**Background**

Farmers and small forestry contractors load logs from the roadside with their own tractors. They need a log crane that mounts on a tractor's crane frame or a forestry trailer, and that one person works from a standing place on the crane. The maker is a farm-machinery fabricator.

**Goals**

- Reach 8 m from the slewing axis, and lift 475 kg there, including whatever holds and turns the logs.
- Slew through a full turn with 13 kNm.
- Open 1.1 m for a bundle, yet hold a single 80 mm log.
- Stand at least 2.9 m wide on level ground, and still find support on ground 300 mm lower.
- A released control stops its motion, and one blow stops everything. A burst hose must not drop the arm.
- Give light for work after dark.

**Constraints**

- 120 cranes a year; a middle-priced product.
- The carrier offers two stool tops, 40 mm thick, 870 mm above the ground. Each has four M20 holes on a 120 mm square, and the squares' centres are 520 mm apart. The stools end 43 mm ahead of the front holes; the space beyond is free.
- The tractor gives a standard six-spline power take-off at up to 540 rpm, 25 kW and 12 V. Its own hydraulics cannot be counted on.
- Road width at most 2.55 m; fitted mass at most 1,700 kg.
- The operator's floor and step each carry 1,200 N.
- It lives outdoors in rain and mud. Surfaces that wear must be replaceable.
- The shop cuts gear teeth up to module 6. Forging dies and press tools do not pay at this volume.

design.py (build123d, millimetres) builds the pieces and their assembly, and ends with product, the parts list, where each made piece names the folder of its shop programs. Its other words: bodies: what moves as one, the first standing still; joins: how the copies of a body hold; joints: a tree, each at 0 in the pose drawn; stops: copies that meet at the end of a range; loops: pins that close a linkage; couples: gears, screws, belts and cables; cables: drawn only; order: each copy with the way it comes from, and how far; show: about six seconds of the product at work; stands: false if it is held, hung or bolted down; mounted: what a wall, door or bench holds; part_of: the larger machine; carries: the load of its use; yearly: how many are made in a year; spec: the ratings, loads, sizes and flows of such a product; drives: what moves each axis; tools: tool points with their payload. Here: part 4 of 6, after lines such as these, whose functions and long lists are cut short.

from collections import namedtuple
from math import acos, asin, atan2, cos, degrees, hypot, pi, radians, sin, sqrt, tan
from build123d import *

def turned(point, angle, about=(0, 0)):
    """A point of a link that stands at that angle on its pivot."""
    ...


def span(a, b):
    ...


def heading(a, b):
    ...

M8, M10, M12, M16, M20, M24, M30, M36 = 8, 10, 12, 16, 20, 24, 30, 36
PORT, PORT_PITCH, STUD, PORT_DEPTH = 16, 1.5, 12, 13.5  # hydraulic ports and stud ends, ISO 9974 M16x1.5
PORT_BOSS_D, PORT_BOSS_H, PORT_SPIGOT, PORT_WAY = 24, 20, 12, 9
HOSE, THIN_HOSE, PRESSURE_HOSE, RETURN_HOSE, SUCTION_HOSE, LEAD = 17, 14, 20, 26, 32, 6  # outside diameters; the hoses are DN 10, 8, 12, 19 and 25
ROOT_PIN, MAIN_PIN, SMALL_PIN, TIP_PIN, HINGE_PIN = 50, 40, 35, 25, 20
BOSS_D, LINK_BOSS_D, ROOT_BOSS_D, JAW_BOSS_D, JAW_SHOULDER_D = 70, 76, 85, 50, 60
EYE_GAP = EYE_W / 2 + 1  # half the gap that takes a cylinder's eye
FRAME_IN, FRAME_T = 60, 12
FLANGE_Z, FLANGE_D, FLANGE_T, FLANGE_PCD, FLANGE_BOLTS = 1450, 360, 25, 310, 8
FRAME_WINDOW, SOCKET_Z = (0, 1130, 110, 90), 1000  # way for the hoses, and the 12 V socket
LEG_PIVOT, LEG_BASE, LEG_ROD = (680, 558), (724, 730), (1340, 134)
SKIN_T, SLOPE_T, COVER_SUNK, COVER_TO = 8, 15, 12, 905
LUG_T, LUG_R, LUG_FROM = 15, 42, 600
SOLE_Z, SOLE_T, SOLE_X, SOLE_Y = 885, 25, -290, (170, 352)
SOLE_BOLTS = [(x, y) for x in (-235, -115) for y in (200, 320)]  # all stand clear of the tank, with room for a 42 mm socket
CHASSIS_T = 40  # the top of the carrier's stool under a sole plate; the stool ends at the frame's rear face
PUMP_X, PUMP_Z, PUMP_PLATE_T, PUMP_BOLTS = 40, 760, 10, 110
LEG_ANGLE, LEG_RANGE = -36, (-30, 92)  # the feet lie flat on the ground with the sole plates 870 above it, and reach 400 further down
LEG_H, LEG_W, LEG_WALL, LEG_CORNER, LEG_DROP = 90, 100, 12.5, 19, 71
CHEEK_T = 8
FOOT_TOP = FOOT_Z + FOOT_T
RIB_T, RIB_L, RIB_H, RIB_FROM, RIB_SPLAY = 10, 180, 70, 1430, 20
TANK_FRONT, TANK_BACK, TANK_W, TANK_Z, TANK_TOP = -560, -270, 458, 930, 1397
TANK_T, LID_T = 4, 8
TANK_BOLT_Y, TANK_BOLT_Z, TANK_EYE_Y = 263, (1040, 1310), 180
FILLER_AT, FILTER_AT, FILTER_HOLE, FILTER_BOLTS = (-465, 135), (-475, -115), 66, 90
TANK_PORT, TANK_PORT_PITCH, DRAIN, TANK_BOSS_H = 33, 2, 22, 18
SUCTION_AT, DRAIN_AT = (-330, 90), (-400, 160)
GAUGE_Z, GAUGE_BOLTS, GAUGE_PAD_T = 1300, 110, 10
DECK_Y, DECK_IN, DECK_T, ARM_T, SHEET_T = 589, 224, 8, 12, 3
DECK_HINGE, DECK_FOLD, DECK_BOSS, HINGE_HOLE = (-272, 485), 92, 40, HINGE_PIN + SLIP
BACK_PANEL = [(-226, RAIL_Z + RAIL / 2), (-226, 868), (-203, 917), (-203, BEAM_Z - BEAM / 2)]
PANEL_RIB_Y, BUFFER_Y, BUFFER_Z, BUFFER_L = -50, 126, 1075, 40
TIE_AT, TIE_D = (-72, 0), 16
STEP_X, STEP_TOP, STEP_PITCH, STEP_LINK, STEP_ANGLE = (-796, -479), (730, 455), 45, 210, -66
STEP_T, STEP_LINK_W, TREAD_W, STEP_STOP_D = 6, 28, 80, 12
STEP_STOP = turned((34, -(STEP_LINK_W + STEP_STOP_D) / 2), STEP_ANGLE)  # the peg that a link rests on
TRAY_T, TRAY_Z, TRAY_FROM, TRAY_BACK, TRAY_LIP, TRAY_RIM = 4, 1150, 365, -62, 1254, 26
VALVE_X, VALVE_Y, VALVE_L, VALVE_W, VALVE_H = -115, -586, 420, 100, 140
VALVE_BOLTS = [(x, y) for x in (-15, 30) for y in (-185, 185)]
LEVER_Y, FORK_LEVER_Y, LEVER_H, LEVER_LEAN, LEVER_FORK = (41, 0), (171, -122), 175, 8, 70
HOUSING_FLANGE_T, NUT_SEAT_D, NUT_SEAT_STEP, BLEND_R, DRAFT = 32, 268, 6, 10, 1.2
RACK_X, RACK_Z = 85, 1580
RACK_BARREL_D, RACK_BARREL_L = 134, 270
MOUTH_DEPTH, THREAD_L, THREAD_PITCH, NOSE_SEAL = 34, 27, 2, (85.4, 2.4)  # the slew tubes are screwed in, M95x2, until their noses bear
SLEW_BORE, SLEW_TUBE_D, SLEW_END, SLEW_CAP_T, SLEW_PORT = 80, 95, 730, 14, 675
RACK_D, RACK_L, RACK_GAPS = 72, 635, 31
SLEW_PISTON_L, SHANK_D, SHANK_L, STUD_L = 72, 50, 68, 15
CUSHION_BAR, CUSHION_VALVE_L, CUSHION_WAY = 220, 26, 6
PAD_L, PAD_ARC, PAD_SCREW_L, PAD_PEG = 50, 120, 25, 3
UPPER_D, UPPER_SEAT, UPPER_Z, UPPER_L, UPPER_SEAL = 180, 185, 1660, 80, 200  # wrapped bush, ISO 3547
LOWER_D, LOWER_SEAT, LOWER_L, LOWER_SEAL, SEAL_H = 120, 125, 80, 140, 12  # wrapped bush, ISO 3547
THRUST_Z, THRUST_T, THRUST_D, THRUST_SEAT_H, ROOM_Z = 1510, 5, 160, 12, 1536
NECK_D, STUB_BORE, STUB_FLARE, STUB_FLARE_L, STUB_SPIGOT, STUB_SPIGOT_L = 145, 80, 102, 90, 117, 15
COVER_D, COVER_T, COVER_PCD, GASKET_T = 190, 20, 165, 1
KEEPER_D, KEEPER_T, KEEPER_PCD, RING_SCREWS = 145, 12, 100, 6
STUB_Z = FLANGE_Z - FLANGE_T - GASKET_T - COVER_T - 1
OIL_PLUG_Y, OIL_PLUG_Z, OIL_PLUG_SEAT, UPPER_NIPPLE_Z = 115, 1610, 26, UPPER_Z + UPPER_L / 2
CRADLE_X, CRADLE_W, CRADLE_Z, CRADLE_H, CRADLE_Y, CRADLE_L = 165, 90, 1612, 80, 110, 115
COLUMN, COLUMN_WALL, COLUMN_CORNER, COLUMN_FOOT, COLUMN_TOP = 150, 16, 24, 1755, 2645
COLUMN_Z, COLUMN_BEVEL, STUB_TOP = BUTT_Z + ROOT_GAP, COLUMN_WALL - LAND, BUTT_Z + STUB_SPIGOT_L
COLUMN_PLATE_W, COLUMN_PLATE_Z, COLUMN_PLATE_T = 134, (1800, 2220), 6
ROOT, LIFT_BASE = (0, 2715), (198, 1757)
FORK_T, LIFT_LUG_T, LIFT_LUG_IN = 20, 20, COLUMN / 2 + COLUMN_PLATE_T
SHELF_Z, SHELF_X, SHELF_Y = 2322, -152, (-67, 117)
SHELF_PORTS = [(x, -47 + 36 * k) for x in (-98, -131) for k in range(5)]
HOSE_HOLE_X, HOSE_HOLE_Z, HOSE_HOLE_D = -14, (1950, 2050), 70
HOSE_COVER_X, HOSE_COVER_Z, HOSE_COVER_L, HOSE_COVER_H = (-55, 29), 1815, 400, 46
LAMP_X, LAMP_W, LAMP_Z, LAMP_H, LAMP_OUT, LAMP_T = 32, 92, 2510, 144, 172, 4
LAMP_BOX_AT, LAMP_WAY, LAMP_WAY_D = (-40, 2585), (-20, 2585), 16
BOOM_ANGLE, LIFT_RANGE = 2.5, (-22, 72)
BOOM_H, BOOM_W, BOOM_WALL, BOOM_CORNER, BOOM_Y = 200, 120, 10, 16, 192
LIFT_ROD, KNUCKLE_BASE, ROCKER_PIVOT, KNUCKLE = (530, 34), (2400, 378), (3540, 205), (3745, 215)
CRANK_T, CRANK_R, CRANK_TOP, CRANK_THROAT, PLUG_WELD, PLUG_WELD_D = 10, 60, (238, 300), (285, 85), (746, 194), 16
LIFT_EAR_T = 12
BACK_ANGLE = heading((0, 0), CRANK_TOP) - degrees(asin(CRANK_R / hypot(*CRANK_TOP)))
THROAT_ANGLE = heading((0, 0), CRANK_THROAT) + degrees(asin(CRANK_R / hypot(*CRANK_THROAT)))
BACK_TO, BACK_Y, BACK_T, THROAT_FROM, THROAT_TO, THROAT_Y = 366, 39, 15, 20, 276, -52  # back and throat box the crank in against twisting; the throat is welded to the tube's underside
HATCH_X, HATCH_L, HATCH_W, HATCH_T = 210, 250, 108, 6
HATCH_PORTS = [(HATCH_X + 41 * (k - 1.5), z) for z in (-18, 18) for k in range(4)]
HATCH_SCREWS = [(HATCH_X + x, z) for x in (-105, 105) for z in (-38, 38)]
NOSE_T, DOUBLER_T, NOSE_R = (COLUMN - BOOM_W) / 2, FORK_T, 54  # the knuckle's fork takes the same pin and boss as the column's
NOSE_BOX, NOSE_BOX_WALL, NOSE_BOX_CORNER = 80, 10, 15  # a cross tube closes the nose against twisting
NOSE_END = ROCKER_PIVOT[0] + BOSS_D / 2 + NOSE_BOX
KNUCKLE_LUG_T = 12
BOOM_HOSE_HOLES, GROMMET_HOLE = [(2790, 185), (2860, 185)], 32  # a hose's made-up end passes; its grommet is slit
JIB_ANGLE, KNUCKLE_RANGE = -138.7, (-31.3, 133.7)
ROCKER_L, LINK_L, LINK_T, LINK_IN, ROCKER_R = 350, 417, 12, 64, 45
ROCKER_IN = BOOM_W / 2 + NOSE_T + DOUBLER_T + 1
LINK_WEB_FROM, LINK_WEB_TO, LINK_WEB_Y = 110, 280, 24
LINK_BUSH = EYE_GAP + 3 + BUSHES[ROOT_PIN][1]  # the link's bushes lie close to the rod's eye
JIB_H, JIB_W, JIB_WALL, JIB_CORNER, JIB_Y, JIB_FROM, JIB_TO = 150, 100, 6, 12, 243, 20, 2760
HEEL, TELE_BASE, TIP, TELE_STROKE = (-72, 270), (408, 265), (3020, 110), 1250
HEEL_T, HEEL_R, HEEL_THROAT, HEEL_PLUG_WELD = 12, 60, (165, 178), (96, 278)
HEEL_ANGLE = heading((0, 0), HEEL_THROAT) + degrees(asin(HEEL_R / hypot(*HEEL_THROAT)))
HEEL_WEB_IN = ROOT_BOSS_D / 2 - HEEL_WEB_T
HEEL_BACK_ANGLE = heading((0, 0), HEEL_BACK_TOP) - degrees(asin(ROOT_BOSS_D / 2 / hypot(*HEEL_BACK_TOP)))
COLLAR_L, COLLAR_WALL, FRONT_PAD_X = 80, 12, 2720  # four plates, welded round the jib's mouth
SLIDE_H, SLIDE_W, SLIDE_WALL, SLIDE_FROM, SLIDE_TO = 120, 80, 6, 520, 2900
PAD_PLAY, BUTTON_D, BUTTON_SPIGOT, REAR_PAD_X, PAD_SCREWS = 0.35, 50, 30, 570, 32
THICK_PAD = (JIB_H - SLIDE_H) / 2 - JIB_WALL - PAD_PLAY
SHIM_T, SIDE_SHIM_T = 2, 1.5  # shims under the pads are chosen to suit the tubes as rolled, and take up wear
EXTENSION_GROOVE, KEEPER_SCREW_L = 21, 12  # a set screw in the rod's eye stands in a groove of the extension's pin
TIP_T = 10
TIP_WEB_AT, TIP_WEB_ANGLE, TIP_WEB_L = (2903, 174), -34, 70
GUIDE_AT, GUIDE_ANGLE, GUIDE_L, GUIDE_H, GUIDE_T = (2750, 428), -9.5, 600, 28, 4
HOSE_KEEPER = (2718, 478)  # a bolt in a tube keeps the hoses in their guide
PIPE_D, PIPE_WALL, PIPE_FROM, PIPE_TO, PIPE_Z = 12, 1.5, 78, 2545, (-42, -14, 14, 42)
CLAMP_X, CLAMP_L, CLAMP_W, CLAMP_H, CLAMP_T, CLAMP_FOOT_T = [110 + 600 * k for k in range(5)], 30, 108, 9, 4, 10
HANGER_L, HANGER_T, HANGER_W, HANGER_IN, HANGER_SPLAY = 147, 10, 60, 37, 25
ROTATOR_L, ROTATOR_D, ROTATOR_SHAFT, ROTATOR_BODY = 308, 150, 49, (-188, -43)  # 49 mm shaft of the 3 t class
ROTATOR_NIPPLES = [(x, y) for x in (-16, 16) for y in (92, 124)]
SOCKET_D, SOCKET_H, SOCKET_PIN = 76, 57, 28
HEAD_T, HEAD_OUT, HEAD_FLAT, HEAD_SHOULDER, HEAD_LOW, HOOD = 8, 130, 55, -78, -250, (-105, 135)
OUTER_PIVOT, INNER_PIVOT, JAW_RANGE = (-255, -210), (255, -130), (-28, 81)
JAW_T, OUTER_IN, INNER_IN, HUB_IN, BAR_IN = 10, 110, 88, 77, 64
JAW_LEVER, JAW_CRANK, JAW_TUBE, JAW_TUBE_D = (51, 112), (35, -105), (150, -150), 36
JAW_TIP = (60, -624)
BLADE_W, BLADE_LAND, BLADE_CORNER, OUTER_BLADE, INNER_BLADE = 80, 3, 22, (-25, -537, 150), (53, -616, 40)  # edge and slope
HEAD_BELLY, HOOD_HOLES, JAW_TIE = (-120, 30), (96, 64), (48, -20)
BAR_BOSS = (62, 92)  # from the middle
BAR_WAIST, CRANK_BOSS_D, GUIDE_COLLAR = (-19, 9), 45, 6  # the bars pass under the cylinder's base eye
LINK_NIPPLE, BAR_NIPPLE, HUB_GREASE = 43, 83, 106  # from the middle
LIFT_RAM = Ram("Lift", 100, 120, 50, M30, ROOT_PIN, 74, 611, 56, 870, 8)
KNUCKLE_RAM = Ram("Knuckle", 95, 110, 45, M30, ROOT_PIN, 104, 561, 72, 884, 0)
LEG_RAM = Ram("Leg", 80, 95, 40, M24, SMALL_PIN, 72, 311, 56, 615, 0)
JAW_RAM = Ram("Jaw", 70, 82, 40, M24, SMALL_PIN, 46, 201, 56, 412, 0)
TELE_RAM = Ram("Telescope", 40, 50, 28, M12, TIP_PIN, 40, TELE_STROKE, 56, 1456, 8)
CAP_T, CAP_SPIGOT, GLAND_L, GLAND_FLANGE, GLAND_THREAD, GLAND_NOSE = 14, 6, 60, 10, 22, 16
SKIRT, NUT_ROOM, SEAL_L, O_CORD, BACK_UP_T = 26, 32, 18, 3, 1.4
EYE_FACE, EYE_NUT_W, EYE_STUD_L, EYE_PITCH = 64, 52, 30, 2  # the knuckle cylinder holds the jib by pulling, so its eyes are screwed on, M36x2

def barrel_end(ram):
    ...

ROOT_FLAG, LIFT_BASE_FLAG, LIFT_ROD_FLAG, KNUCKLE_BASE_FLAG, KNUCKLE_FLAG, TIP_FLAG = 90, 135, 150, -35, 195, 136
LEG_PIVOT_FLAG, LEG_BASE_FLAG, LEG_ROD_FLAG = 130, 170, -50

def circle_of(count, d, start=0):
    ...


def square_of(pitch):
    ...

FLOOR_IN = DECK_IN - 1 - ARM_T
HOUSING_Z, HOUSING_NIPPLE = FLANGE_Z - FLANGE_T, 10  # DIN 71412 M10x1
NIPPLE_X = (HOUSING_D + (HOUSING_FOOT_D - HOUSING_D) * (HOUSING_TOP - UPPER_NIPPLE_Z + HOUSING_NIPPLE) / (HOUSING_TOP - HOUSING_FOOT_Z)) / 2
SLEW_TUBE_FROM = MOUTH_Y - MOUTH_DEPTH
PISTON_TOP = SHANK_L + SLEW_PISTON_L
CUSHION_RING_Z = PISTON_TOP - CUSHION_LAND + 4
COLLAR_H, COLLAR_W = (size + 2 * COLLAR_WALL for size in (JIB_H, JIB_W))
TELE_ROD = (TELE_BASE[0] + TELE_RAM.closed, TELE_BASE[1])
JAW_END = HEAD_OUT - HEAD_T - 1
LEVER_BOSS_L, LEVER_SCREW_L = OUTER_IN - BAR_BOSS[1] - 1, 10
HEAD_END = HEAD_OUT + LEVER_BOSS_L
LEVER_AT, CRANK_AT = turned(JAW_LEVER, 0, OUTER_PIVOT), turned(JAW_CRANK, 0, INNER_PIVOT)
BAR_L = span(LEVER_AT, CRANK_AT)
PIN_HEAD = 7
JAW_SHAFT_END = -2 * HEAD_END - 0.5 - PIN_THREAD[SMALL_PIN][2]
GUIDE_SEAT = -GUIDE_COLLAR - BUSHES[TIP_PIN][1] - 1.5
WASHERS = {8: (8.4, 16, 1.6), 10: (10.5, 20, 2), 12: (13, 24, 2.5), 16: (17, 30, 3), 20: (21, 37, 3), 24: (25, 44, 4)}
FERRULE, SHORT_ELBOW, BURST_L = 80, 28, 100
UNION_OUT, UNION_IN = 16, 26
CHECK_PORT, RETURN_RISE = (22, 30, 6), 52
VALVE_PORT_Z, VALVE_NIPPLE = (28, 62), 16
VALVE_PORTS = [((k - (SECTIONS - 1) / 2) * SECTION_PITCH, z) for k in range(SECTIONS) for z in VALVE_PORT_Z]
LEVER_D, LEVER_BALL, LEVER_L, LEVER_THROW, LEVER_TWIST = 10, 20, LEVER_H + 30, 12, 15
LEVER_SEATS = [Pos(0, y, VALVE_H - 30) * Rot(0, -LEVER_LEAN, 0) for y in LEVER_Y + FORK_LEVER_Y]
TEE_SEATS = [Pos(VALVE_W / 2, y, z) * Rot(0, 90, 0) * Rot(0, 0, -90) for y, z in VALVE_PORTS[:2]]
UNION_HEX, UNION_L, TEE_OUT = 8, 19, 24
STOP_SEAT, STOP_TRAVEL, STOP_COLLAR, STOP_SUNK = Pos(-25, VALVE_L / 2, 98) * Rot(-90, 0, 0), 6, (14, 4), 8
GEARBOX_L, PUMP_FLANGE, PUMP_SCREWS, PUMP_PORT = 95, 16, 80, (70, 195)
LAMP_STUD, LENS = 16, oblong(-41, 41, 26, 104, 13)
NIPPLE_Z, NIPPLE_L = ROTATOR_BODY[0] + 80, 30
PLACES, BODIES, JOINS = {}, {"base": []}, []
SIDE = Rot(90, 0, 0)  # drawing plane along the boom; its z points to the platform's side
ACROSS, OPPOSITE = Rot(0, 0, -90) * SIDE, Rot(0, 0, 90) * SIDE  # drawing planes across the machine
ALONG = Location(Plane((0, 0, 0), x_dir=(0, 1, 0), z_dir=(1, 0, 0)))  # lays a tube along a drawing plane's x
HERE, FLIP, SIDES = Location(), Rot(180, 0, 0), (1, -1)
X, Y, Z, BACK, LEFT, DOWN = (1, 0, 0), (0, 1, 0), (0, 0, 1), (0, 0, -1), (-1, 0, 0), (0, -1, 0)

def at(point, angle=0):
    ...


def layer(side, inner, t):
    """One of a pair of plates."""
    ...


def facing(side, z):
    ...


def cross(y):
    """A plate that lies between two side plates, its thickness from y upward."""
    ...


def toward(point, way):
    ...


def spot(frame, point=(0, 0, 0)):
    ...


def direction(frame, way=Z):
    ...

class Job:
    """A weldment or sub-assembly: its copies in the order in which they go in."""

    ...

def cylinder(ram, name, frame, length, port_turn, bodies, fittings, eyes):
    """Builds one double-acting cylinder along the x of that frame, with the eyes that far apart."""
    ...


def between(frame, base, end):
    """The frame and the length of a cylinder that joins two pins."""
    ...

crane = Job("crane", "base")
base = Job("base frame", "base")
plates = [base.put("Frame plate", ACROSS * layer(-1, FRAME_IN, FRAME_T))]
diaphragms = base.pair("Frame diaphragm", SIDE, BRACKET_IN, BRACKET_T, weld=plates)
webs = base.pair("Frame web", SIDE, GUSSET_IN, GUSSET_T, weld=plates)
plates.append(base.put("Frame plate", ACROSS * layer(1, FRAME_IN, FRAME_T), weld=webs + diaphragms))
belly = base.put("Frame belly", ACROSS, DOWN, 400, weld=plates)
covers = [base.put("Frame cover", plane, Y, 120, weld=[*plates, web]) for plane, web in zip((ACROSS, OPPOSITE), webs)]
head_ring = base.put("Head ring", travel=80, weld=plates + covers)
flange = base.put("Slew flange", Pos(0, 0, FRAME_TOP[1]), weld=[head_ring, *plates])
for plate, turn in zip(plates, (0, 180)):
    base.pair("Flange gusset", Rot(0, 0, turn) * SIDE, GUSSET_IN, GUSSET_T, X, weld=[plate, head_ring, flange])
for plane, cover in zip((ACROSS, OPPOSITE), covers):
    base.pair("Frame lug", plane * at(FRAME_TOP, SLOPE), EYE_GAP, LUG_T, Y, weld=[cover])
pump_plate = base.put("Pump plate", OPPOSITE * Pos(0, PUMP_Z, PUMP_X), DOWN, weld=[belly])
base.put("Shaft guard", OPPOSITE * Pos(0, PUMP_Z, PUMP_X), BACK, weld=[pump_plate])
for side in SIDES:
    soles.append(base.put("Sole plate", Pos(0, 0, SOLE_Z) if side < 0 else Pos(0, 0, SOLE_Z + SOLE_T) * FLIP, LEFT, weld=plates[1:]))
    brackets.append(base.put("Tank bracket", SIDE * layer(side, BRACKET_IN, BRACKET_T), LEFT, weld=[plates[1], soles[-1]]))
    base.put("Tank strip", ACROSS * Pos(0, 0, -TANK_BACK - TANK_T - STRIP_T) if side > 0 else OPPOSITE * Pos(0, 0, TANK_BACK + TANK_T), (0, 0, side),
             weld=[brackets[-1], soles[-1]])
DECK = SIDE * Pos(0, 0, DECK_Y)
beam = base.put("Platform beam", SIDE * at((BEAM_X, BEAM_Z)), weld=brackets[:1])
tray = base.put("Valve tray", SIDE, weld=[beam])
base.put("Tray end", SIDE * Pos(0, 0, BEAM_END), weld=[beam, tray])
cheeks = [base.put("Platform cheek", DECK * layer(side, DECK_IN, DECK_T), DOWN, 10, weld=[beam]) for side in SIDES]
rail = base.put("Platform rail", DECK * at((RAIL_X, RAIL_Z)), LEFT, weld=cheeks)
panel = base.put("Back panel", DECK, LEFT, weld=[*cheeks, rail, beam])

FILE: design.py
for side in SIDES:
    base.put("Hinge bracket", DECK * layer(side, FLOOR_IN - DECK_BOSS - 1 - DECK_T, DECK_T), DOWN, weld=[rail])
base.put("Panel rib", DECK * Pos(BACK_PANEL[0][0] - SHEET_T, BACK_PANEL[0][1], PANEL_RIB_Y), LEFT, weld=[panel])
base.put("Panel rib", DECK * Pos(BACK_PANEL[-1][0] - SHEET_T, BACK_PANEL[-1][1], PANEL_RIB_Y) * FLIP, LEFT, weld=[panel])
base.put("Panel gusset", DECK * Pos(0, 0, PANEL_RIB_Y), LEFT, weld=[panel])
crane.add(base, Z, 0)
crane.put("Window trim", OPPOSITE * at(FRAME_WINDOW) * Pos(0, 0, FRAME_IN + FRAME_T), travel=20)
crane.put("Supply socket", toward((FRAME_IN + FRAME_T, 0, SOCKET_Z), X), travel=20)
rail_bolts = []
for side in SIDES:
    for x, y in SOLE_BOLTS:
        rail_bolts.append(crane.preloaded(100, Pos(x, side * y, SOLE_Z + SOLE_T), SOLE_T + CHASSIS_T, "Bolt"))

# Legs
LEGS = {"right": (ACROSS, 1), "left": (OPPOSITE, -1)}
leg_rams = {}
for hand, (plane, front) in LEGS.items():
    leg, arm = Job(hand + " leg", hand + " leg", plane), at(LEG_PIVOT, LEG_ANGLE)
    tube = leg.put("Leg tube", arm * Pos(0, -LEG_DROP) * ALONG)
    hub = leg.put("Pivot boss", arm, travel=130, weld=[*leg.pair("Leg cheek", arm, LEG_W / 2, CHEEK_T, weld=[tube]), tube])
    foot = leg.put("Foot", HERE, DOWN, weld=[tube])
    for side, lug in zip(SIDES, leg.pair("Foot lug", HERE, EYE_GAP, LUG_T, weld=[tube, foot])):
        leg.put("Foot rib", Pos(RIB_FROM, FOOT_TOP, side * (EYE_GAP + LUG_T / 5)) * Rot(0, -side * RIB_SPLAY, 0) * layer(side, 0, RIB_T) * Pos(RIB_T * tan(radians(RIB_SPLAY)), 0), Y, weld=[foot, lug])
    leg.bushes(MAIN_PIN, arm, FRAME_IN - 1, hub)
    crane.add(leg, X, 400)
    crane.flag_pin("Main pin", plane * at(LEG_PIVOT, LEG_PIVOT_FLAG), "base", -1)
    leg_rams[hand] = cylinder(LEG_RAM, hand + " leg", *between(plane, LEG_BASE, LEG_ROD), 0, (hand + " barrel", hand + " rod"),
                              [("Check valve", 90 + 90 * front)], "Small")
    crane.add(leg_rams[hand].job, Y, 300)
    crane.flag_pin("Leg ram pin", plane * at(LEG_BASE, LEG_BASE_FLAG), "base", front)
    crane.flag_pin("Leg ram pin", plane * at(LEG_ROD, LEG_ROD_FLAG), hand + " leg", front)

# Column
column = Job("column", "column")
STUB = Rot(0, 0, 90)  # at mid-travel a tooth points at each rack
stub = column.put("Column stub", STUB)
tube = column.put("Column tube", weld=[stub])
cheeks = [column.put(piece, SIDE * layer(side, COLUMN / 2, COLUMN_PLATE_T), (0, 0, side), weld=[tube, stub]) for side, piece in zip(SIDES, ("Column plate", "Pierced column plate"))]
column.put("Column cap", Pos(0, 0, COLUMN_TOP), weld=[tube])
forks = column.pair("Fork plate", SIDE, COLUMN / 2, FORK_T, weld=[tube])
for side, cheek in zip(SIDES, cheeks):
    lug = column.put("Lift lug", SIDE * layer(side, LIFT_LUG_IN, LIFT_LUG_T), (0, 0, side), weld=[cheek])
    column.put("Long spacer", SIDE * at(LIFT_BASE) * facing(side, LIFT_LUG_IN), X, 120, weld=[lug])
column.put("Hose shelf", Pos(0, 0, SHELF_Z), LEFT, weld=[tube])
column.put("Hose cover", Pos(0, LIFT_LUG_IN, HOSE_COVER_Z), Y, weld=cheeks[1:])
for side, plane, fork in zip(SIDES, (ACROSS, OPPOSITE), forks):
    root = plane * Pos(COLUMN / 2 + FORK_T, LAMP_Z)
    guard = column.put("Lamp guard", root * Pos(0, 0, -side * (LAMP_X + LAMP_W / 2)), X, weld=[fork])
    column.put("Lamp back", root * layer(-side, LAMP_X - LAMP_T, LAMP_T), (0, 0, side), weld=[guard, fork])
for x, y in SHELF_PORTS:
    column.bulkhead(Pos(x, y, SHELF_Z + SKIN_T), SKIN_T)
for z in HOSE_HOLE_Z:
    column.put("Column grommet", toward((HOSE_HOLE_X, COLUMN / 2, z), Y), travel=COLUMN_WALL + 4)
column.put("Lead grommet", SIDE * at(LAMP_WAY) * facing(-1, COLUMN / 2 + FORK_T), travel=15, press=forks[1:])
column.put("Lead sleeve", SIDE * at(LAMP_WAY) * facing(1, COLUMN / 2 + FORK_T), travel=40, press=forks[:1])
LAMPS = [Pos(LAMP_X + LAMP_W / 2, -side * (COLUMN / 2 + FORK_T + LAMP_OUT / 2 + 15), LAMP_Z + LAMP_T) for side in SIDES]
for lamp in LAMPS:
    column.put("Work lamp", lamp, travel=LAMP_STUD + 1, then=(120, 0, 0))
    column.with_it("Lamp lens", lamp)
    column.put("Washer M8", lamp * facing(-1, LAMP_T), travel=5)
    column.put("Lock nut M8", lamp * facing(-1, LAMP_T + WASHERS[M8][2]), travel=15)
LAMP_BOX = SIDE * at(LAMP_BOX_AT) * facing(1, COLUMN / 2 + FORK_T)
column.put("Lamp switch", LAMP_BOX)
column.bolt(M8, 20, LAMP_BOX * Pos(0, 0, 6), kind="Screw")

# Slew unit
slew = Job("slew unit", "base")
housing = slew.put("Slew housing")
RACKS = {"front rack": Pos(RACK_X, 0, RACK_Z) * SIDE, "rear rack": Rot(0, 0, 180) * Pos(RACK_X, 0, RACK_Z) * SIDE}
arm = slew.put("Cradle arm", RACKS["front rack"] * Pos(0, 0, CRADLE_Y), X, weld=[housing])
slew.put("Cradle", SIDE * Pos(CRADLE_X, CRADLE_Z, CRADLE_Y - CRADLE_L), Y, weld=[arm])
slew.put("Lower bush", Pos(0, 0, THRUST_Z - 2 - LOWER_L) * FLIP, travel=100, press=[housing])
slew.put("Thrust washer", Pos(0, 0, THRUST_Z), travel=260)
slew.put("Upper bush", Pos(0, 0, UPPER_Z + UPPER_L), travel=120, press=[housing])
slew.put("Upper seal", Pos(0, 0, UPPER_Z + UPPER_L), travel=20, press=[housing])
slew.put("Housing nipple", toward((-NIPPLE_X, 0, UPPER_NIPPLE_Z), LEFT), travel=10)
slew.put("Oil plug", toward((0, -OIL_PLUG_Y, OIL_PLUG_Z), DOWN), travel=35)
for body, line in RACKS.items():
    slew.put("Rack pad", line, travel=RACK_BARREL_L)
    slew.put(f"Set screw M12x{PAD_SCREW_L}", line * toward((SLEW_BORE / 2 - PAD_PEG + PAD_SCREW_L, 0, 0), X), travel=35, glue=[housing])  # locking sealant
    slew.put("Slew rack", line * Rot(0, 0, 180), travel=RACK_L, body=body)
    for side in SIDES:
        plunger = Job(f"{body} piston {side}", body, line * facing(side, RACK_L / 2))
        plunger.put("Slew piston")
        plunger.put(f"Piston seal {SLEW_BORE}", Pos(0, 0, SHANK_L + 6), BACK, SHANK_L + 60)
        plunger.put("Cushion ring", Pos(0, 0, CUSHION_RING_Z), travel=20)
        plunger.put("Cushion valve", Pos(0, 0, PISTON_TOP - 1), travel=CUSHION_VALVE_L + 5)
        slew.add(plunger, Z, 40)
slew.add(column, Z, 400)
cover = Job("bottom cover", "base", Pos(0, 0, HOUSING_Z - GASKET_T - COVER_T))
cover.put("Lower seal", Pos(0, 0, COVER_T) * FLIP, BACK, 20, press=[cover.put("Bottom cover")])
slew.put("Cover gasket", Pos(0, 0, HOUSING_Z - GASKET_T), BACK)
slew.add(cover, BACK, 60)
for x, y in circle_of(RING_SCREWS, COVER_PCD):
    slew.bolt(M8, 35, cover.frame * Pos(x, y) * FLIP, kind="Screw")
slew.put("Stub keeper", STUB * Pos(0, 0, STUB_Z - KEEPER_T), BACK, body="column")
for x, y in circle_of(RING_SCREWS, KEEPER_PCD):
    slew.bolt(M8, 25, STUB * Pos(x, y, STUB_Z - KEEPER_T) * FLIP, kind="Screw", body="column")
SLEW_PORTS = []

for (body, line), tilt in zip(RACKS.items(), (-45, 45)):
    for side in SIDES:
        ram = Job(f"{body} tube {side}", "base", line * facing(side, 0) * Rot(0, 0, 180 - side * tilt))
        tube, mouth = ram.put("Slew tube"), Pos(SLEW_TUBE_D / 2, 0, SLEW_PORT) * Rot(0, 90, 0)
        ram.put("Slew cap", Pos(0, 0, SLEW_END - SLEW_CAP_T), travel=20, weld=[tube])
        ram.put("Slew port boss", mouth, travel=10, weld=[tube])
        ram.put(f"O-ring 85x{O_CORD}", Pos(0, 0, SLEW_TUBE_FROM + NOSE_SEAL[1] / 2), BACK, 40)
        slew.add(ram, Z, 400)
        slew.put("Port elbow", ram.frame * mouth * Pos(0, 0, PORT_BOSS_H), travel=10)
        SLEW_PORTS.append(ram.frame * mouth * Pos(0, 0, PORT_BOSS_H))
crane.add(slew, Z, 200)
for turn in range(0, 360, 360 // FLANGE_BOLTS):  # the two between the slew tubes go in from above, those under the rack barrels from below
    spoke, under = Rot(0, 0, turn) * Pos(FLANGE_PCD / 2, 0, FLANGE_Z), turn % 180 != 90
    crane.preloaded(90, spoke * (facing(-1, FLANGE_T) if under else facing(1, HOUSING_FLANGE_T)), FLANGE_T + HOUSING_FLANGE_T, "Screw", low_room=under)

# Main boom and lift cylinder
BOOM = SIDE * at(ROOT, BOOM_ANGLE)
HATCH = Rot(0, 0, BACK_ANGLE) * cross(BACK_Y + BACK_T)
boom = Job("main boom", "boom", BOOM)
tube = boom.put("Boom tube", Pos(0, BOOM_Y) * ALONG)
boom.put("Boom skid", Pos(0, BOOM_Y - BOOM_H / 2) * Rot(0, 90, 0), DOWN, 80, weld=[tube])
boom.put("Boom strap", cross(BOOM_Y + BOOM_H / 2), weld=[tube])
cranks = boom.pair("Crank plate", HERE, BOOM_W / 2, CRANK_T, weld=[tube])
root_boss = boom.put("Root boss", travel=170, weld=cranks)
boom.put("Crank throat", Rot(0, 0, THROAT_ANGLE) * cross(THROAT_Y), BACK, weld=[*cranks, tube])
boom.put("Crank back", Rot(0, 0, BACK_ANGLE) * cross(BACK_Y), weld=[*cranks, root_boss])
lugs = boom.pair("Knuckle lug", HERE, BOOM_W / 2, KNUCKLE_LUG_T, weld=[tube])
noses = boom.pair("Nose plate", HERE, BOOM_W / 2, NOSE_T, weld=[tube])
rocker_boss = boom.put("Rocker boss", at(ROCKER_PIVOT), travel=200, weld=noses)
boom.put("Nose box", Pos(NOSE_END - NOSE_BOX / 2, ROCKER_PIVOT[1]), X, 100, weld=noses)
for side, crank, lug, nose in zip(SIDES, cranks, lugs, noses):
    boom.put("Lift ear", layer(side, BOOM_W / 2 + CRANK_T, LIFT_EAR_T), (0, 0, side), weld=[crank])
    boom.put("Nose doubler", layer(side, BOOM_W / 2 + NOSE_T, DOUBLER_T), (0, 0, side), weld=[nose, rocker_boss])
    boom.put("Short spacer", at(LIFT_ROD) * facing(side, BOOM_W / 2), (0, -side, 0), 100, weld=[crank])
    boom.put("Short spacer", at(KNUCKLE_BASE) * facing(side, BOOM_W / 2), (0, side, 0), 100, weld=[lug])
boom.bushes(ROOT_PIN, HERE, COLUMN / 2 - 1, root_boss)
boom.bushes(MAIN_PIN, at(ROCKER_PIVOT), ROCKER_IN - 1, rocker_boss)
for point in BOOM_HOSE_HOLES:
    boom.put("Grommet", at(point) * facing(1, BOOM_W / 2), travel=15)
hatch = Job("hose hatch", "boom", BOOM * HATCH)
hatch.put("Hose hatch")
for x, y in HATCH_PORTS:
    hatch.bulkhead(Pos(x, y, HATCH_T), HATCH_T)
boom.add(hatch, Z, 60)
for x, y in HATCH_SCREWS:
    boom.bolt(M10, 16, HATCH * Pos(x, y, HATCH_T))
crane.add(boom, Y, 400)
crane.flag_pin("Root pin", SIDE * at(ROOT, ROOT_FLAG), "column")
lift_ram = cylinder(LIFT_RAM, "lift", *between(SIDE, LIFT_BASE, turned(LIFT_ROD, BOOM_ANGLE, ROOT)), 90, ("lift barrel", "lift rod"),
                    [("Burst valve", 180), ("Hose elbow", 0)], "Large")
crane.add(lift_ram.job, (0.28, -0.96, 0), 500)
crane.flag_pin("Lift base pin", SIDE * at(LIFT_BASE, LIFT_BASE_FLAG), "column")
crane.flag_pin("Lift rod pin", BOOM * at(LIFT_ROD, LIFT_ROD_FLAG), "boom")

# Extension, with the telescope cylinder in it
JIB = BOOM * at(KNUCKLE, JIB_ANGLE)
JIB_LINE = Pos(0, JIB_Y) * ALONG
GUIDE = at(GUIDE_AT, GUIDE_ANGLE) * Rot(0, -90, 0)
slide = Job("extension", "extension", JIB)
tube = slide.put("Extension tube", JIB_LINE)
slide.put("Extension cap", JIB_LINE * Pos(0, 0, SLIDE_TO), weld=[tube])
tips = slide.pair("Tip plate", HERE, SLIDE_W / 2, TIP_T, weld=[tube])
slide.put("Tip web", at(TIP_WEB_AT, TIP_WEB_ANGLE) * cross(0), BACK, weld=tips)
slide.put("Hose guide", GUIDE, Y, 100, weld=tips)
slide.put("Keeper tube", at(HOSE_KEEPER), Y)
slide.bolt(M8, 110, at(HOSE_KEEPER) * facing(1, SLIDE_W / 2 + TIP_T), SLIDE_W + 2 * TIP_T)
tele_ram = cylinder(TELE_RAM, "telescope", *between(JIB, TELE_BASE, TELE_ROD), 180, ("jib", "extension"), [("Burst valve", 0), ("Pipe burst valve", 0)], "Telescope")
slide.add(tele_ram.job, LEFT, TELE_RAM.closed)
slide.put("Extension pin", at(TELE_ROD), travel=SLIDE_W + 5)
slide.put(f"Set screw M8x{KEEPER_SCREW_L}", at(TELE_ROD) * cross(EXTENSION_GROOVE / 2 + KEEPER_SCREW_L), travel=35)
for side in SIDES:
    for piece in ("Shim ring 30x2", "Rear pad"):
        slide.put(piece, JIB_LINE * toward((side * SLIDE_H / 2, 0, REAR_PAD_X), (side, 0, 0)), travel=10)
    for piece in ("Shim ring 30x1.5", "Rear side pad"):
        slide.put(piece, JIB_LINE * toward((0, side * SLIDE_W / 2, REAR_PAD_X), (0, side, 0)), travel=10)

# Jib
jib = Job("jib", "jib", JIB)
tube = jib.put("Jib tube", JIB_LINE)
MOUTH = Pos(FRONT_PAD_X, JIB_Y)
collars = [jib.put("Jib collar", MOUTH * Rot(-90 * side, 0, 0) * Pos(0, 0, JIB_H / 2), weld=[tube]) for side in SIDES]
jib.pair("Collar cheek", MOUTH, JIB_W / 2, COLLAR_WALL, weld=[tube, *collars])
heels = jib.pair("Heel plate", HERE, JIB_W / 2, HEEL_T, weld=[tube])
hub = jib.put("Root boss", travel=170, weld=heels)
heel_boss = jib.put("Heel boss", at(HEEL), travel=140, weld=heels)
jib.put("Heel web", Rot(0, 0, HEEL_ANGLE) * cross(-ROOT_BOSS_D / 2), BACK, weld=[*heels, hub, tube])
jib.put("Heel back", Rot(0, 0, HEEL_BACK_ANGLE) * cross(HEEL_WEB_IN), (-cos(radians(HEEL_BACK_ANGLE)), 0, sin(radians(HEEL_BACK_ANGLE))), 140, weld=[*heels, hub, tube])
for x in CLAMP_X:
    jib.put("Clamp foot", Pos(x, 0) * cross(JIB_Y + JIB_H / 2), travel=10, weld=[tube])
jib.bushes(ROOT_PIN, HERE, COLUMN / 2 - 1, hub)
jib.bushes(MAIN_PIN, at(HEEL), LINK_IN - 1, heel_boss)
jib.add(slide, X, JIB_TO)
jib.headed_pin("Telescope pin", at(TELE_BASE) * facing(1, JIB_W / 2 + HEEL_T), "jib")
for side in SIDES:
    outward = MOUTH * Rot(-90 * side, 0, 0)
    jib.put("Pad shim", outward * Pos(0, 0, JIB_H / 2 - JIB_WALL - SHIM_T), X, 75, then=(0, 0, 30))
    jib.put("Front pad", outward * Pos(0, 0, JIB_H / 2 - JIB_WALL - THICK_PAD), X, 75, then=(0, 0, 30))
    for x in (PAD_SCREWS / 2, -PAD_SCREWS / 2):
        jib.washered(M8, 25, outward * Pos(x, 0, COLLAR_H / 2))
    jib.put("Side pad", MOUTH * facing(side, SLIDE_W / 2 + PAD_PLAY), travel=25)
    jib.put("Shim ring 42x1.5", MOUTH * facing(side, COLLAR_W / 2), travel=5)
    jib.put("Side plug", MOUTH * facing(side, JIB_W / 2), travel=20)
PIPE_Y = JIB_Y + JIB_H / 2 + CLAMP_FOOT_T + CLAMP_H
for x in CLAMP_X:
    jib.put("Clamp shell", Pos(x, 0) * cross(PIPE_Y - CLAMP_H), travel=40)
pipes = []
for k, z in enumerate(PIPE_Z, 1):
    line = Job(f"jib pipe {k}", "jib", JIB * Pos(0, PIPE_Y, z) * ALONG)
    pipes.append(line.put("Jib pipe"))
    line.put("Return bend", Pos(0, 0, PIPE_TO), travel=16, crimp=pipes[-1:])
    line.put("Pipe union", Pos(0, 0, PIPE_FROM), BACK, 16, crimp=pipes[-1:])
    jib.add(line, X, 30)
for x in CLAMP_X:
    jib.put("Clamp shell", Pos(x, 0) * cross(PIPE_Y + CLAMP_H) * FLIP, BACK, 40, clamp=pipes)
    jib.put("Clamp plate", Pos(x, 0) * cross(PIPE_Y + CLAMP_H), travel=40)
    jib.bolt(M8, 30, Pos(x, 0) * cross(PIPE_Y + CLAMP_H + CLAMP_T))
crane.add(jib, Y, 300)
crane.flag_pin("Root pin", BOOM * at(KNUCKLE, KNUCKLE_FLAG), "boom")

# Knuckle linkage and cylinder
HEEL_PIN = turned(HEEL, JIB_ANGLE, KNUCKLE)
reach = span(ROCKER_PIVOT, HEEL_PIN)
ROCKER_ANGLE = heading(ROCKER_PIVOT, HEEL_PIN) + degrees(acos((ROCKER_L ** 2 + reach ** 2 - LINK_L ** 2) / (2 * ROCKER_L * reach)))
ROD_PIN = turned((ROCKER_L, 0), ROCKER_ANGLE, ROCKER_PIVOT)
link = Job("link", "link", BOOM * at(ROD_PIN, heading(ROD_PIN, HEEL_PIN)))
web = link.put("Link web", cross(LINK_WEB_Y))
for side, plate in zip(SIDES, link.pair("Link plate", HERE, LINK_IN, LINK_T, weld=[web])):
    hub = link.put("Link boss", facing(side, ROCKER_IN - 1), weld=[plate])
    link.put("Link bush", facing(side, LINK_BUSH), travel=75, press=[hub])
    link.put("Grease nipple", toward((-LINK_BOSS_D / 2, 0, side * LINK_NIPPLE), LEFT), travel=10)
crane.add(link, Y, 300)
crane.flag_pin("Heel pin", link.frame * at((LINK_L, 0), 180), "link")
knuckle_ram = cylinder(KNUCKLE_RAM, "knuckle", *between(BOOM, KNUCKLE_BASE, ROD_PIN), 90, ("knuckle barrel", "knuckle rod"), [("Burst valve", 180), ("Burst valve", 0)], "Knuckle")
crane.add(knuckle_ram.job, Y, 300)
crane.flag_pin("Knuckle base pin", BOOM * at(KNUCKLE_BASE, KNUCKLE_BASE_FLAG), "boom")
crane.pair("Rocker", BOOM * at(ROCKER_PIVOT, ROCKER_ANGLE), ROCKER_IN, LINK_T, body="rocker")
crane.flag_pin("Rocker pin", BOOM * at(ROCKER_PIVOT, ROCKER_ANGLE), "rocker")
crane.flag_pin("Knuckle rod pin", BOOM * at(ROD_PIN, ROCKER_ANGLE + 180), "rocker")

# Hanger and rotator
TIP_AT = (JIB * at(TIP)).position
HANGER, ROTATOR_AT = Pos(*TIP_AT) * SIDE, Pos(*TIP_AT) * Pos(0, 0, -HANGER_L)
hanger = Job("hanger", "hanger", HANGER)
hub = hanger.put("Hanger boss")
for turn in (0, 180):
    hanger.put("Hanger ear", Rot(0, turn, 0), DOWN, weld=[hub])
hanger.bushes(TIP_PIN, HERE, SLIDE_W / 2 - 1, hub)
crane.add(hanger, DOWN, 150)
crane.flag_pin("Tip pin", JIB * at(TIP, TIP_FLAG), "extension")
crane.put("Rotator", ROTATOR_AT, BACK, 200, body="rotator")
crane.with_it("Rotator shaft", ROTATOR_AT, "grapple")
for x, y in ROTATOR_NIPPLES:
    crane.put("Rotator nipple", ROTATOR_AT * Pos(x, y, NIPPLE_Z), travel=10, body="rotator")
crane.headed_pin("Hanger pin", ROTATOR_AT * toward((-HANGER_IN - HANGER_T, 0, 0), LEFT), "hanger")
crane.put("Grease nipple", ROTATOR_AT * toward((-HANGER_IN - HANGER_T - PIN_HEAD, 0, 0), LEFT), travel=10, body="hanger")

# Grapple
GRAPPLE = ROTATOR_AT * Pos(0, 0, -ROTATOR_L) * ACROSS
STAND = Pos(0, 0, -(GRAPPLE * at(INNER_PIVOT) * at(JAW_TIP)).position.Z)
grapple = Job("grapple", "grapple", GRAPPLE)
outer = Job("outer jaw", "outer jaw", GRAPPLE * at(OUTER_PIVOT))
hub = outer.put("Outer jaw hub")
blades = outer.pair("Outer jaw plate", HERE, OUTER_IN, JAW_T, weld=[hub])
outer.put("Outer blade", at(OUTER_BLADE[:2], OUTER_BLADE[2]) * cross(0), weld=blades)
for side, plate in zip(SIDES, blades):
    outer.put("Lever boss", at(JAW_LEVER, 150) * facing(side, OUTER_IN), BACK, 20, weld=[plate])
outer.bushes(SMALL_PIN, HERE, JAW_END, hub)
outer.put("Grease nipple", toward((-JAW_SHOULDER_D / 2, 0, 0), LEFT), travel=10)
grapple.add(outer, Z, 0)
inner = Job("inner jaw", "inner jaw", GRAPPLE * at(INNER_PIVOT))
blades = inner.pair("Inner jaw plate", HERE, INNER_IN, JAW_T, weld=[inner.put("Jaw tube", at(JAW_TUBE))])
inner.put("Jaw tie", at(JAW_TIE), X, weld=blades)
inner.put("Inner blade", at(INNER_BLADE[:2], INNER_BLADE[2]) * Rot(90, 0, 0), weld=blades)
cranks = [at(JAW_CRANK) * facing(side, INNER_IN) for side in SIDES]
for side, plate, crank in zip(SIDES, blades, cranks):
    inner.put("Guide pin", crank, BACK, 15, weld=[plate])
    hub = inner.put("Inner jaw hub", facing(side, JAW_END), travel=110, weld=[plate])
    inner.bushes(SMALL_PIN, HERE, JAW_END, hub, [side])
BARS = {"near bar": 1, "far bar": -1}
for (body, side), crank in zip(BARS.items(), cranks):
    bar, end = Job(body, body, GRAPPLE * at(LEVER_AT, heading(LEVER_AT, CRANK_AT))), at((BAR_L, 0)) * facing(side, INNER_IN - GUIDE_COLLAR - 1)
    strap = bar.put("Guide bar", layer(side, BAR_IN, JAW_T))
    hubs = bar.put("Guide bar boss", facing(side, BAR_BOSS[1]), weld=[strap]), bar.put("Crank boss", end, weld=[strap])
    bar.put("Bar bush", facing(side, BAR_BOSS[1]), press=hubs[:1])
    bar.put(f"Bush {TIP_PIN}", end, press=hubs[1:])
    bar.put("Grease nipple", toward((-JAW_BOSS_D / 2, 0, side * BAR_NIPPLE), LEFT), travel=10)
    inner.add(bar, (0, 0, -side), 55)
    inner.pin_nut(TIP_PIN, crank * facing(-1, -GUIDE_SEAT))
    inner.put("Grease nipple", crank * Pos(0, 0, JAW_T), travel=10)
grapple.add(inner, X, 400)
jaw_ram = cylinder(JAW_RAM, "jaw", *between(GRAPPLE, INNER_PIVOT, LEVER_AT), 180, ("jaw barrel", "jaw rod"), [("Hose elbow", 30), ("Hose elbow", -30)], "Jaw")
grapple.add(jaw_ram.job, DOWN, 200)
grapple.put("Lever shaft", at(LEVER_AT, 150), travel=260, body="outer jaw")
for side in SIDES:
    grapple.put(f"Set screw M8x{LEVER_SCREW_L}", at(LEVER_AT, 150) * toward((JAW_BOSS_D / 2, 0, side * (OUTER_IN - LEVER_BOSS_L / 2)), X), travel=15, body="outer jaw")
head = Job("grapple head", "grapple", GRAPPLE)
shell = head.put("Grapple head")
head.put("Head socket", cross(0), weld=[shell])
JAW_SHAFTS = [at(point, 90) for point in (OUTER_PIVOT, INNER_PIVOT)]
for shaft in JAW_SHAFTS:
    for side in SIDES:
        head.put("Head boss", shaft * facing(side, HEAD_END), weld=[shell])
grapple.add(head, Y, 350)
grapple.put("Head belly", cross(HEAD_LOW), BACK, weld=[shell])
for shaft in JAW_SHAFTS:
    grapple.headed_pin("Jaw shaft", shaft * facing(1, HEAD_END), "grapple")
    for side, end in zip(SIDES, (PIN_HEAD, JAW_SHAFT_END)):
        grapple.put(f"Set screw M8x{LEVER_SCREW_L}", shaft * toward((JAW_BOSS_D / 2, 0, side * (HEAD_END - LEVER_BOSS_L / 2)), X), travel=15)
        grapple.put("Grease nipple", shaft * facing(side, abs(HEAD_END + end)), travel=10)
crane.add(grapple, DOWN, 100)
crane.headed_pin("Socket pin", GRAPPLE * toward((SOCKET_D / 2, SOCKET_PIN, 0), X), "grapple")

# Tank, pump and valve bank
tank = Job("tank", "base")
shell = tank.put("Tank shell")
back = tank.put("Tank back", OPPOSITE * Pos(0, 0, TANK_BACK), weld=[shell])
GAUGE = Pos(TANK_FRONT, 0, GAUGE_Z) * Rot(0, -90, 0)
tank.put("Gauge pad", GAUGE * facing(-1, TANK_T), weld=[shell])
bottom = tank.put("Tank floor", Pos(0, 0, TANK_Z), BACK, weld=[shell, back])
for piece, point in (("Tank socket", SUCTION_AT), ("Drain socket", DRAIN_AT)):
    tank.put(piece, Pos(*point, TANK_Z) * FLIP, weld=[bottom])
top = Job("tank lid", "base", Pos(0, 0, TANK_TOP - LID_T))
lid = top.put("Tank lid")
top.put("Tank socket", Pos(*FILLER_AT) * FLIP, weld=[lid])
tank.add(top, Z, 60)
JOINS.extend([lid, wall, "weld"] for wall in (shell, back))
tank.put("Filler cap", Pos(*FILLER_AT, TANK_TOP), travel=100)
tank.put("Return filter", Pos(*FILTER_AT, TANK_TOP), travel=220)
for side in SIDES:
    tank.bolt(M8, 16, Pos(FILTER_AT[0], FILTER_AT[1] + side * FILTER_BOLTS / 2, TANK_TOP + 8), kind="Screw")
tank.put("Suction strainer", Pos(*SUCTION_AT, TANK_Z - TANK_BOSS_H) * FLIP, travel=140)
tank.put("Drain plug", Pos(*DRAIN_AT, TANK_Z - TANK_BOSS_H) * FLIP, travel=20)
tank.put("Level gauge", GAUGE)
tank.with_it("Gauge glass", GAUGE)
for side in SIDES:
    tank.put("Gauge screw", GAUGE * Pos(side * GAUGE_BOLTS / 2, 0, 12), travel=32)
crane.add(tank, LEFT, 200)
for side in SIDES:
    for z in TANK_BOLT_Z:
        crane.bolt(M12, 16, toward((TANK_BACK, side * TANK_BOLT_Y, z), LEFT))
PUMP = OPPOSITE * Pos(0, PUMP_Z, PUMP_X + PUMP_PLATE_T)
crane.put("Pump gearbox", PUMP, travel=150)
for x, y in square_of(PUMP_BOLTS):
    crane.bolt(M12, 30, PUMP * Pos(x, y) * facing(-1, PUMP_PLATE_T))
crane.put("Pump", PUMP)
for x, y in square_of(PUMP_SCREWS):
    crane.bolt(M10, 30, PUMP * Pos(x, y, GEARBOX_L + PUMP_FLANGE), kind="Screw")
VALVE_AT = Pos(VALVE_X, VALVE_Y, TRAY_Z + TRAY_T)
valve = crane.put("Valve bank", VALVE_AT, travel=120)
stop_knob = crane.with_it("Stop knob", VALVE_AT * STOP_SEAT, "stop")
Lever = namedtuple("Lever", "body place forked name")
levers = []
for body, y, seat in zip(("left leg lever", "right leg lever", "grapple lever", "boom lever"), LEVER_Y + FORK_LEVER_Y, LEVER_SEATS):
    place, forked = VALVE_AT * seat * Rot(0, 0, 0 if y > 0 else 180), y in FORK_LEVER_Y
    levers.append(Lever(body, place, forked, crane.with_it("Forked lever" if forked else "Valve lever", place, body)))
for lever in levers:
    for aside in (0, LEVER_FORK) if lever.forked else (0,):
        crane.put("Lever knob", lever.place * Pos(0, aside, LEVER_L), travel=15, body=lever.body)
for seat in TEE_SEATS:
    crane.put("Stud union", VALVE_AT * seat, travel=STUD + 2)
for seat in TEE_SEATS:
    crane.put("Slew tee", VALVE_AT * seat * Pos(0, 0, TEE_OUT), travel=STUD + 2)
for x, y in VALVE_BOLTS:
    crane.bolt(M8, 16, VALVE_AT * Pos(x, y) * facing(-1, TRAY_T))

# Platform floor and step
for side in SIDES:
    buffer = DECK * toward((BACK_PANEL[-1][0] - SHEET_T, BUFFER_Z, side * BUFFER_Y), LEFT)
    crane.put("Buffer", buffer, travel=20)
    crane.put("Lock nut M8", buffer * facing(-1, SHEET_T), travel=15)
FLOOR = DECK * at(DECK_HINGE)
floor = Job("platform floor", "floor")
sheet = floor.put("Floor sheet", FLOOR)
arms = floor.pair("Floor arm", FLOOR, FLOOR_IN, ARM_T, weld=[sheet])
floor.put("Floor tie", FLOOR * at(TIE_AT), Y, weld=arms)
for side, arm in zip(SIDES, arms):
    hub = floor.put("Hinge boss", FLOOR * facing(side, FLOOR_IN), BACK, 20, weld=[arm])
    for sunk in (0, DECK_BOSS / 2):
        floor.put(f"Bush {HINGE_PIN}", FLOOR * facing(side, FLOOR_IN - sunk), BACK, DECK_BOSS + 5, press=[hub])
STEP_ENDS = [ACROSS * Pos(0, 0, -x) for x in STEP_X]
for side, end in zip(SIDES, STEP_ENDS):
    lug = floor.put("Step lug", end * at(STEP_TOP) * layer(-side, 0, STEP_T), DOWN, weld=[sheet])
    floor.put("Step stop", end * at(STEP_TOP) * at(STEP_STOP) * facing(side, 0), travel=20, weld=[lug])
STEP_LOW = turned((STEP_LINK, 0), STEP_ANGLE, STEP_TOP)
for side, end in zip(SIDES, STEP_ENDS):
    for aside in (0, STEP_PITCH):
        floor.put("Step link", end * Pos(aside, 0) * at(STEP_TOP, STEP_ANGLE) * layer(side, 0, DECK_T), X)
        floor.bolt(M8, 25, end * Pos(aside, 0) * at(STEP_TOP) * facing(-side, STEP_T), STEP_T + DECK_T)
floor.put("Step tread", SIDE * Pos(STEP_X[0], STEP_LOW[1], STEP_LOW[0] + STEP_PITCH / 2), DOWN)
for side, end in zip(SIDES, STEP_ENDS):
    for aside in (0, STEP_PITCH):
        floor.bolt(M8, 25, end * Pos(aside, 0) * at(STEP_LOW) * facing(side, DECK_T), STEP_T + DECK_T)
crane.add(floor, BACK, 120)
for side in SIDES:
    crane.headed_pin("Hinge pin", FLOOR * facing(side, DECK_IN + DECK_T), "base")


# ---------------------------------------------------------------- the product

S355, S235, CRMO, C45 = "structural steel S355", "mild steel S235", "alloy steel 42CrMo4", "steel C45"
CAST_STEEL, IRON, BRONZE, PA6 = "cast steel", "ductile iron", "phosphor bronze", "PA6"
RED, DARK_RED, YELLOW, SILVER, ZINC = "#e01008 paint", "#a80604 paint", "#f0d000 paint", "#d0d0d0 paint", "zinc steel"
BAR, RATED_KG = 200, 475  # working pressure; lift at full reach, with grapple and rotator
EYE_THREAD = {"male": False, "d": M36, "pitch": EYE_PITCH, "from": [EYE_FACE, 0, 0], "to": [EYE_FACE - EYE_STUD_L - 3, 0, 0]}


def thread(is_male, d, pitch, z0, z1, x=0, y=0):
    return {"male": is_male, "d": d, "pitch": pitch, "from": [x, y, z0], "to": [x, y, z1]}


def male(d, pitch, length, x=0):
    return thread(True, d, pitch, 0, -length, x)


def female(d, pitch, length, x=0, y=0):
    return thread(False, d, pitch, 0, length, x, y)


def socket(d, pitch, seat, depth):
    return {"male": False, "d": d, "pitch": pitch, "from": list(seat.position), "to": list((seat * Pos(0, 0, -depth)).position)}


def made(folder, material, finish, *threads):
    return {"folder": folder, "material": material, "finish": finish, **({"threads": list(threads)} if threads else {})}


def bought(name, finish, grams, material, threads=()):
    return {"bought": name, "finish": finish, "grams": grams, "material": material, **({"threads": list(threads)} if threads else {})}


def joint(name, kind, on, moves, frame, point=(0, 0), way=Z, **more):
    return {"name": name, "type": kind, "on": on, "moves": moves, "at": spot(frame, (*point, 0)), "axis": direction(frame, way), **more}


def loop(a, b, frame, point):
    return {"between": [a, b], "at": spot(frame, (*point, 0)), "axis": direction(frame)}


def ram_joints(name, on, built):
    """A cylinder swings on its base pin, and its rod slides in it."""
    return [joint(name + " barrel", "hinge", on, name + " barrel", built.frame), joint(name + " rod", "slide", name + " barrel", name + " rod", built.frame, way=X)]


def lever_joint(lever):
    """The spools' springs centre it."""
    throw, held = [-LEVER_THROW, LEVER_THROW], [lever.name, valve]
    if lever.forked:
        return joint(lever.body, "ball", "base", lever.body, lever.place, range={"tilt": throw, "lean": throw, "turn": [-LEVER_TWIST, LEVER_TWIST]}, holds_by=held)
    return joint(lever.body, "hinge", "base", lever.body, lever.place, way=Y, range=throw, holds_by=held)


def drive(name, built, rated, speed):
    """Rated at the working pressure; the port reliefs open a fifth higher."""
    return {"joint": name, "by": [built.barrel, built.rod], "rated": rated, "peak": round(1.2 * rated), "speed": speed, "brake": True}


def flows(ram, built):
    """From each elbow's mouth into its chamber."""
    inside = ram.start + CAP_SPIGOT + 10, barrel_end(ram) + ram.collar - GLAND_L + 8
    return [{"of": "hydraulic oil", "bar": BAR, "in": spot(port, (FERRULE - 3, 0, 12)), "out": spot(built.frame, (along, ram.bore / 2 - 1.5, 0)), "bore": PORT_WAY - 1}
            for port, along in zip(built.ports, inside)]


LANE = HOSE + 0.5  # hoses side by side
BUNDLE = [(row * 0.87 * LANE, (k - (count - 1) / 2) * LANE) for row, count in ((-1, 3), (0, 4), (1, 3)) for k in range(count)]
HOLE_LANES = [(-LANE, -8), (0, -8), (LANE, -8), (-LANE / 2, 8), (LANE / 2, 8)]
LEAD_LANE = -29


def via(body, frame, point, way):
    return [body, spot(frame, point), direction(frame, Vector(way).normalized())]


def run(body, frame, *points):
    return [via(body, frame, point, way) for point, way in points]


def hose(d, *through):
    return {"d": d, "finish": "black rubber", "through": list(through)}


def into(body, elbow, reach=FERRULE):
    return via(body, elbow, (reach, 0, 12), LEFT)

def valve_port(k):
    """Where the valve's k-th work port ends."""
    y, z = VALVE_PORTS[k]
    return VALVE_X + VALVE_W / 2 + VALVE_NIPPLE, VALVE_Y + y, TRAY_Z + TRAY_T + z


def slew_hose(k):
    """Diagonally opposite chambers share a side of the spool, through its tee."""
    tee, end = VALVE_AT * TEE_SEATS[k % 2] * Pos(0, 0, TEE_OUT), (SLEW_PORTS[k] * Pos(SHORT_ELBOW, 0, 12)).position
    (_, y, z), lane, side = tee.position, LANE / 2 * (1 if end.X > 0 else -1), (1 if end.Y > 0 else -1)
    if side < 0:
        start, way = via("base", tee, (SHORT_ELBOW, 0, 12), X), [((30 + 2 * lane, y - 100, z + 90), (0.4, 0.3, 1))]
    else:
        start, way = via("base", tee, (0, 0, 12 + SHORT_ELBOW), Z), [((150, y, z), X), ((240, y + 90, z), Y), ((240, 150, z + 30), Y), ((70 + lane, 480, 1340), (-0.5, 0.5, 0.7))]
    return hose(HOSE, start, *run("base", HERE, *way, ((lane, side * (570 if end.Z < RACK_Z else 545), end.Z - 90), Z)), into("base", SLEW_PORTS[k], SHORT_ELBOW))


def leg_hose(hand, k):
    (x, y, z), front = valve_port(k), LEGS[hand][1]
    lane = (THIN_HOSE + 1) * (k % 2)
    if front > 0:
        way = [((66 + lane, -LEG_BASE[0] + 20, LEG_BASE[1] + 130), (0.1, -0.2, -1))]
    else:
        way = [((90, -400, 1020 + lane), Y), ((115, 0, 1035 + lane), Y), ((84 + lane, LEG_BASE[0] - 120, LEG_BASE[1] + 90), (0, 1, -0.5))]
    port, along = (-front * CHECK_PORT[0] * SIDES[k % 2], *CHECK_PORT[1:]), (front, 0, 0)
    return hose(THIN_HOSE, *run("base", HERE, ((x, y, z), X), ((lane, y, z - 50 - lane), BACK), *way), *run(hand + " barrel", leg_rams[hand].ports[0],
                ((-150 * front, port[1] + 38 + lane, port[2]), along), ((port[0] - front * (38 + lane), port[1] + 38 + lane, port[2]), along), (port, DOWN)))


def column_hose(k):
    """From the valve through the frame's window and the hollow stub, in which it twists, to the shelf."""
    (x, y, z), (u, v), (a, b), (sx, sy) = valve_port(k + (2 if k < 4 else 6)), BUNDLE[k], HOLE_LANES[k % 5], SHELF_ORDER[k]
    lane, hole, level = 4 - k // 2, HOSE_HOLE_Z[k // 5], FRAME_WINDOW[1] + 18 * (k % 2 - 0.5)
    front, entry = 125 + LANE * lane, LANE * (lane - 2)
    return hose(HOSE, *run("base", HERE, ((x, y, z), X), ((front - 80, y, z), X), ((front, y + 80, z), Y), ((front, -85, level), Y), ((FRAME_IN + FRAME_T, entry, level), LEFT),
                           ((u, entry, level + 80), Z), ((u, v, STUB_Z - 60), Z)),
                *run("column", HERE, ((u, v, STUB_TOP - STUB_FLARE_L / 2), Z), ((HOSE_HOLE_X + a, (COLUMN - COLUMN_WALL) / 2, hole + b), (0, 1, 0.5)),
                     ((HOSE_HOLE_X + a - 20, LIFT_LUG_IN + 24 - b, hole + 75), (-0.5, 0, 0.85)), ((sx, LIFT_LUG_IN + 20, hole + 160), (-0.3, -0.3, 1)),
                     ((sx, sy, SHELF_Z + SKIN_T - UNION_IN), Z)))


def shelf_top(k):
    return via("column", HERE, (*SHELF_ORDER[k], SHELF_Z + SKIN_T + UNION_OUT), Z)


def lift_hose(k):
    (x, y), top = SHELF_ORDER[k], SHELF_Z + 95 + 25 * k
    last = ((250, -105, 2160), (0, 0, -1)) if k == 0 else ((290, -125, 2230), (1, 0, -0.4))
    return hose(HOSE, shelf_top(k), *run("column", HERE, ((x + 15, y - 55 - 20 * k, top), (0.5, -1, 0)), ((40, -125 - 15 * k, top - 40), (1, 0, -0.4)), last),
                into("lift barrel", lift_ram.ports[k], (BURST_L, FERRULE)[k]))


def root_hose(k):
    """The loop from the shelf to the hatch in the boom's crank."""
    (x, y), (hx, hy) = SHELF_ORDER[k + 2], HATCH_ORDER[k]
    return hose(HOSE, shelf_top(k + 2), via("column", HERE, (x - 70 - 6 * k, y / 2, ROOT[1] + 40), Z), via("boom", BOOM * HATCH, (hx, hy, HATCH_T + UNION_OUT), BACK))
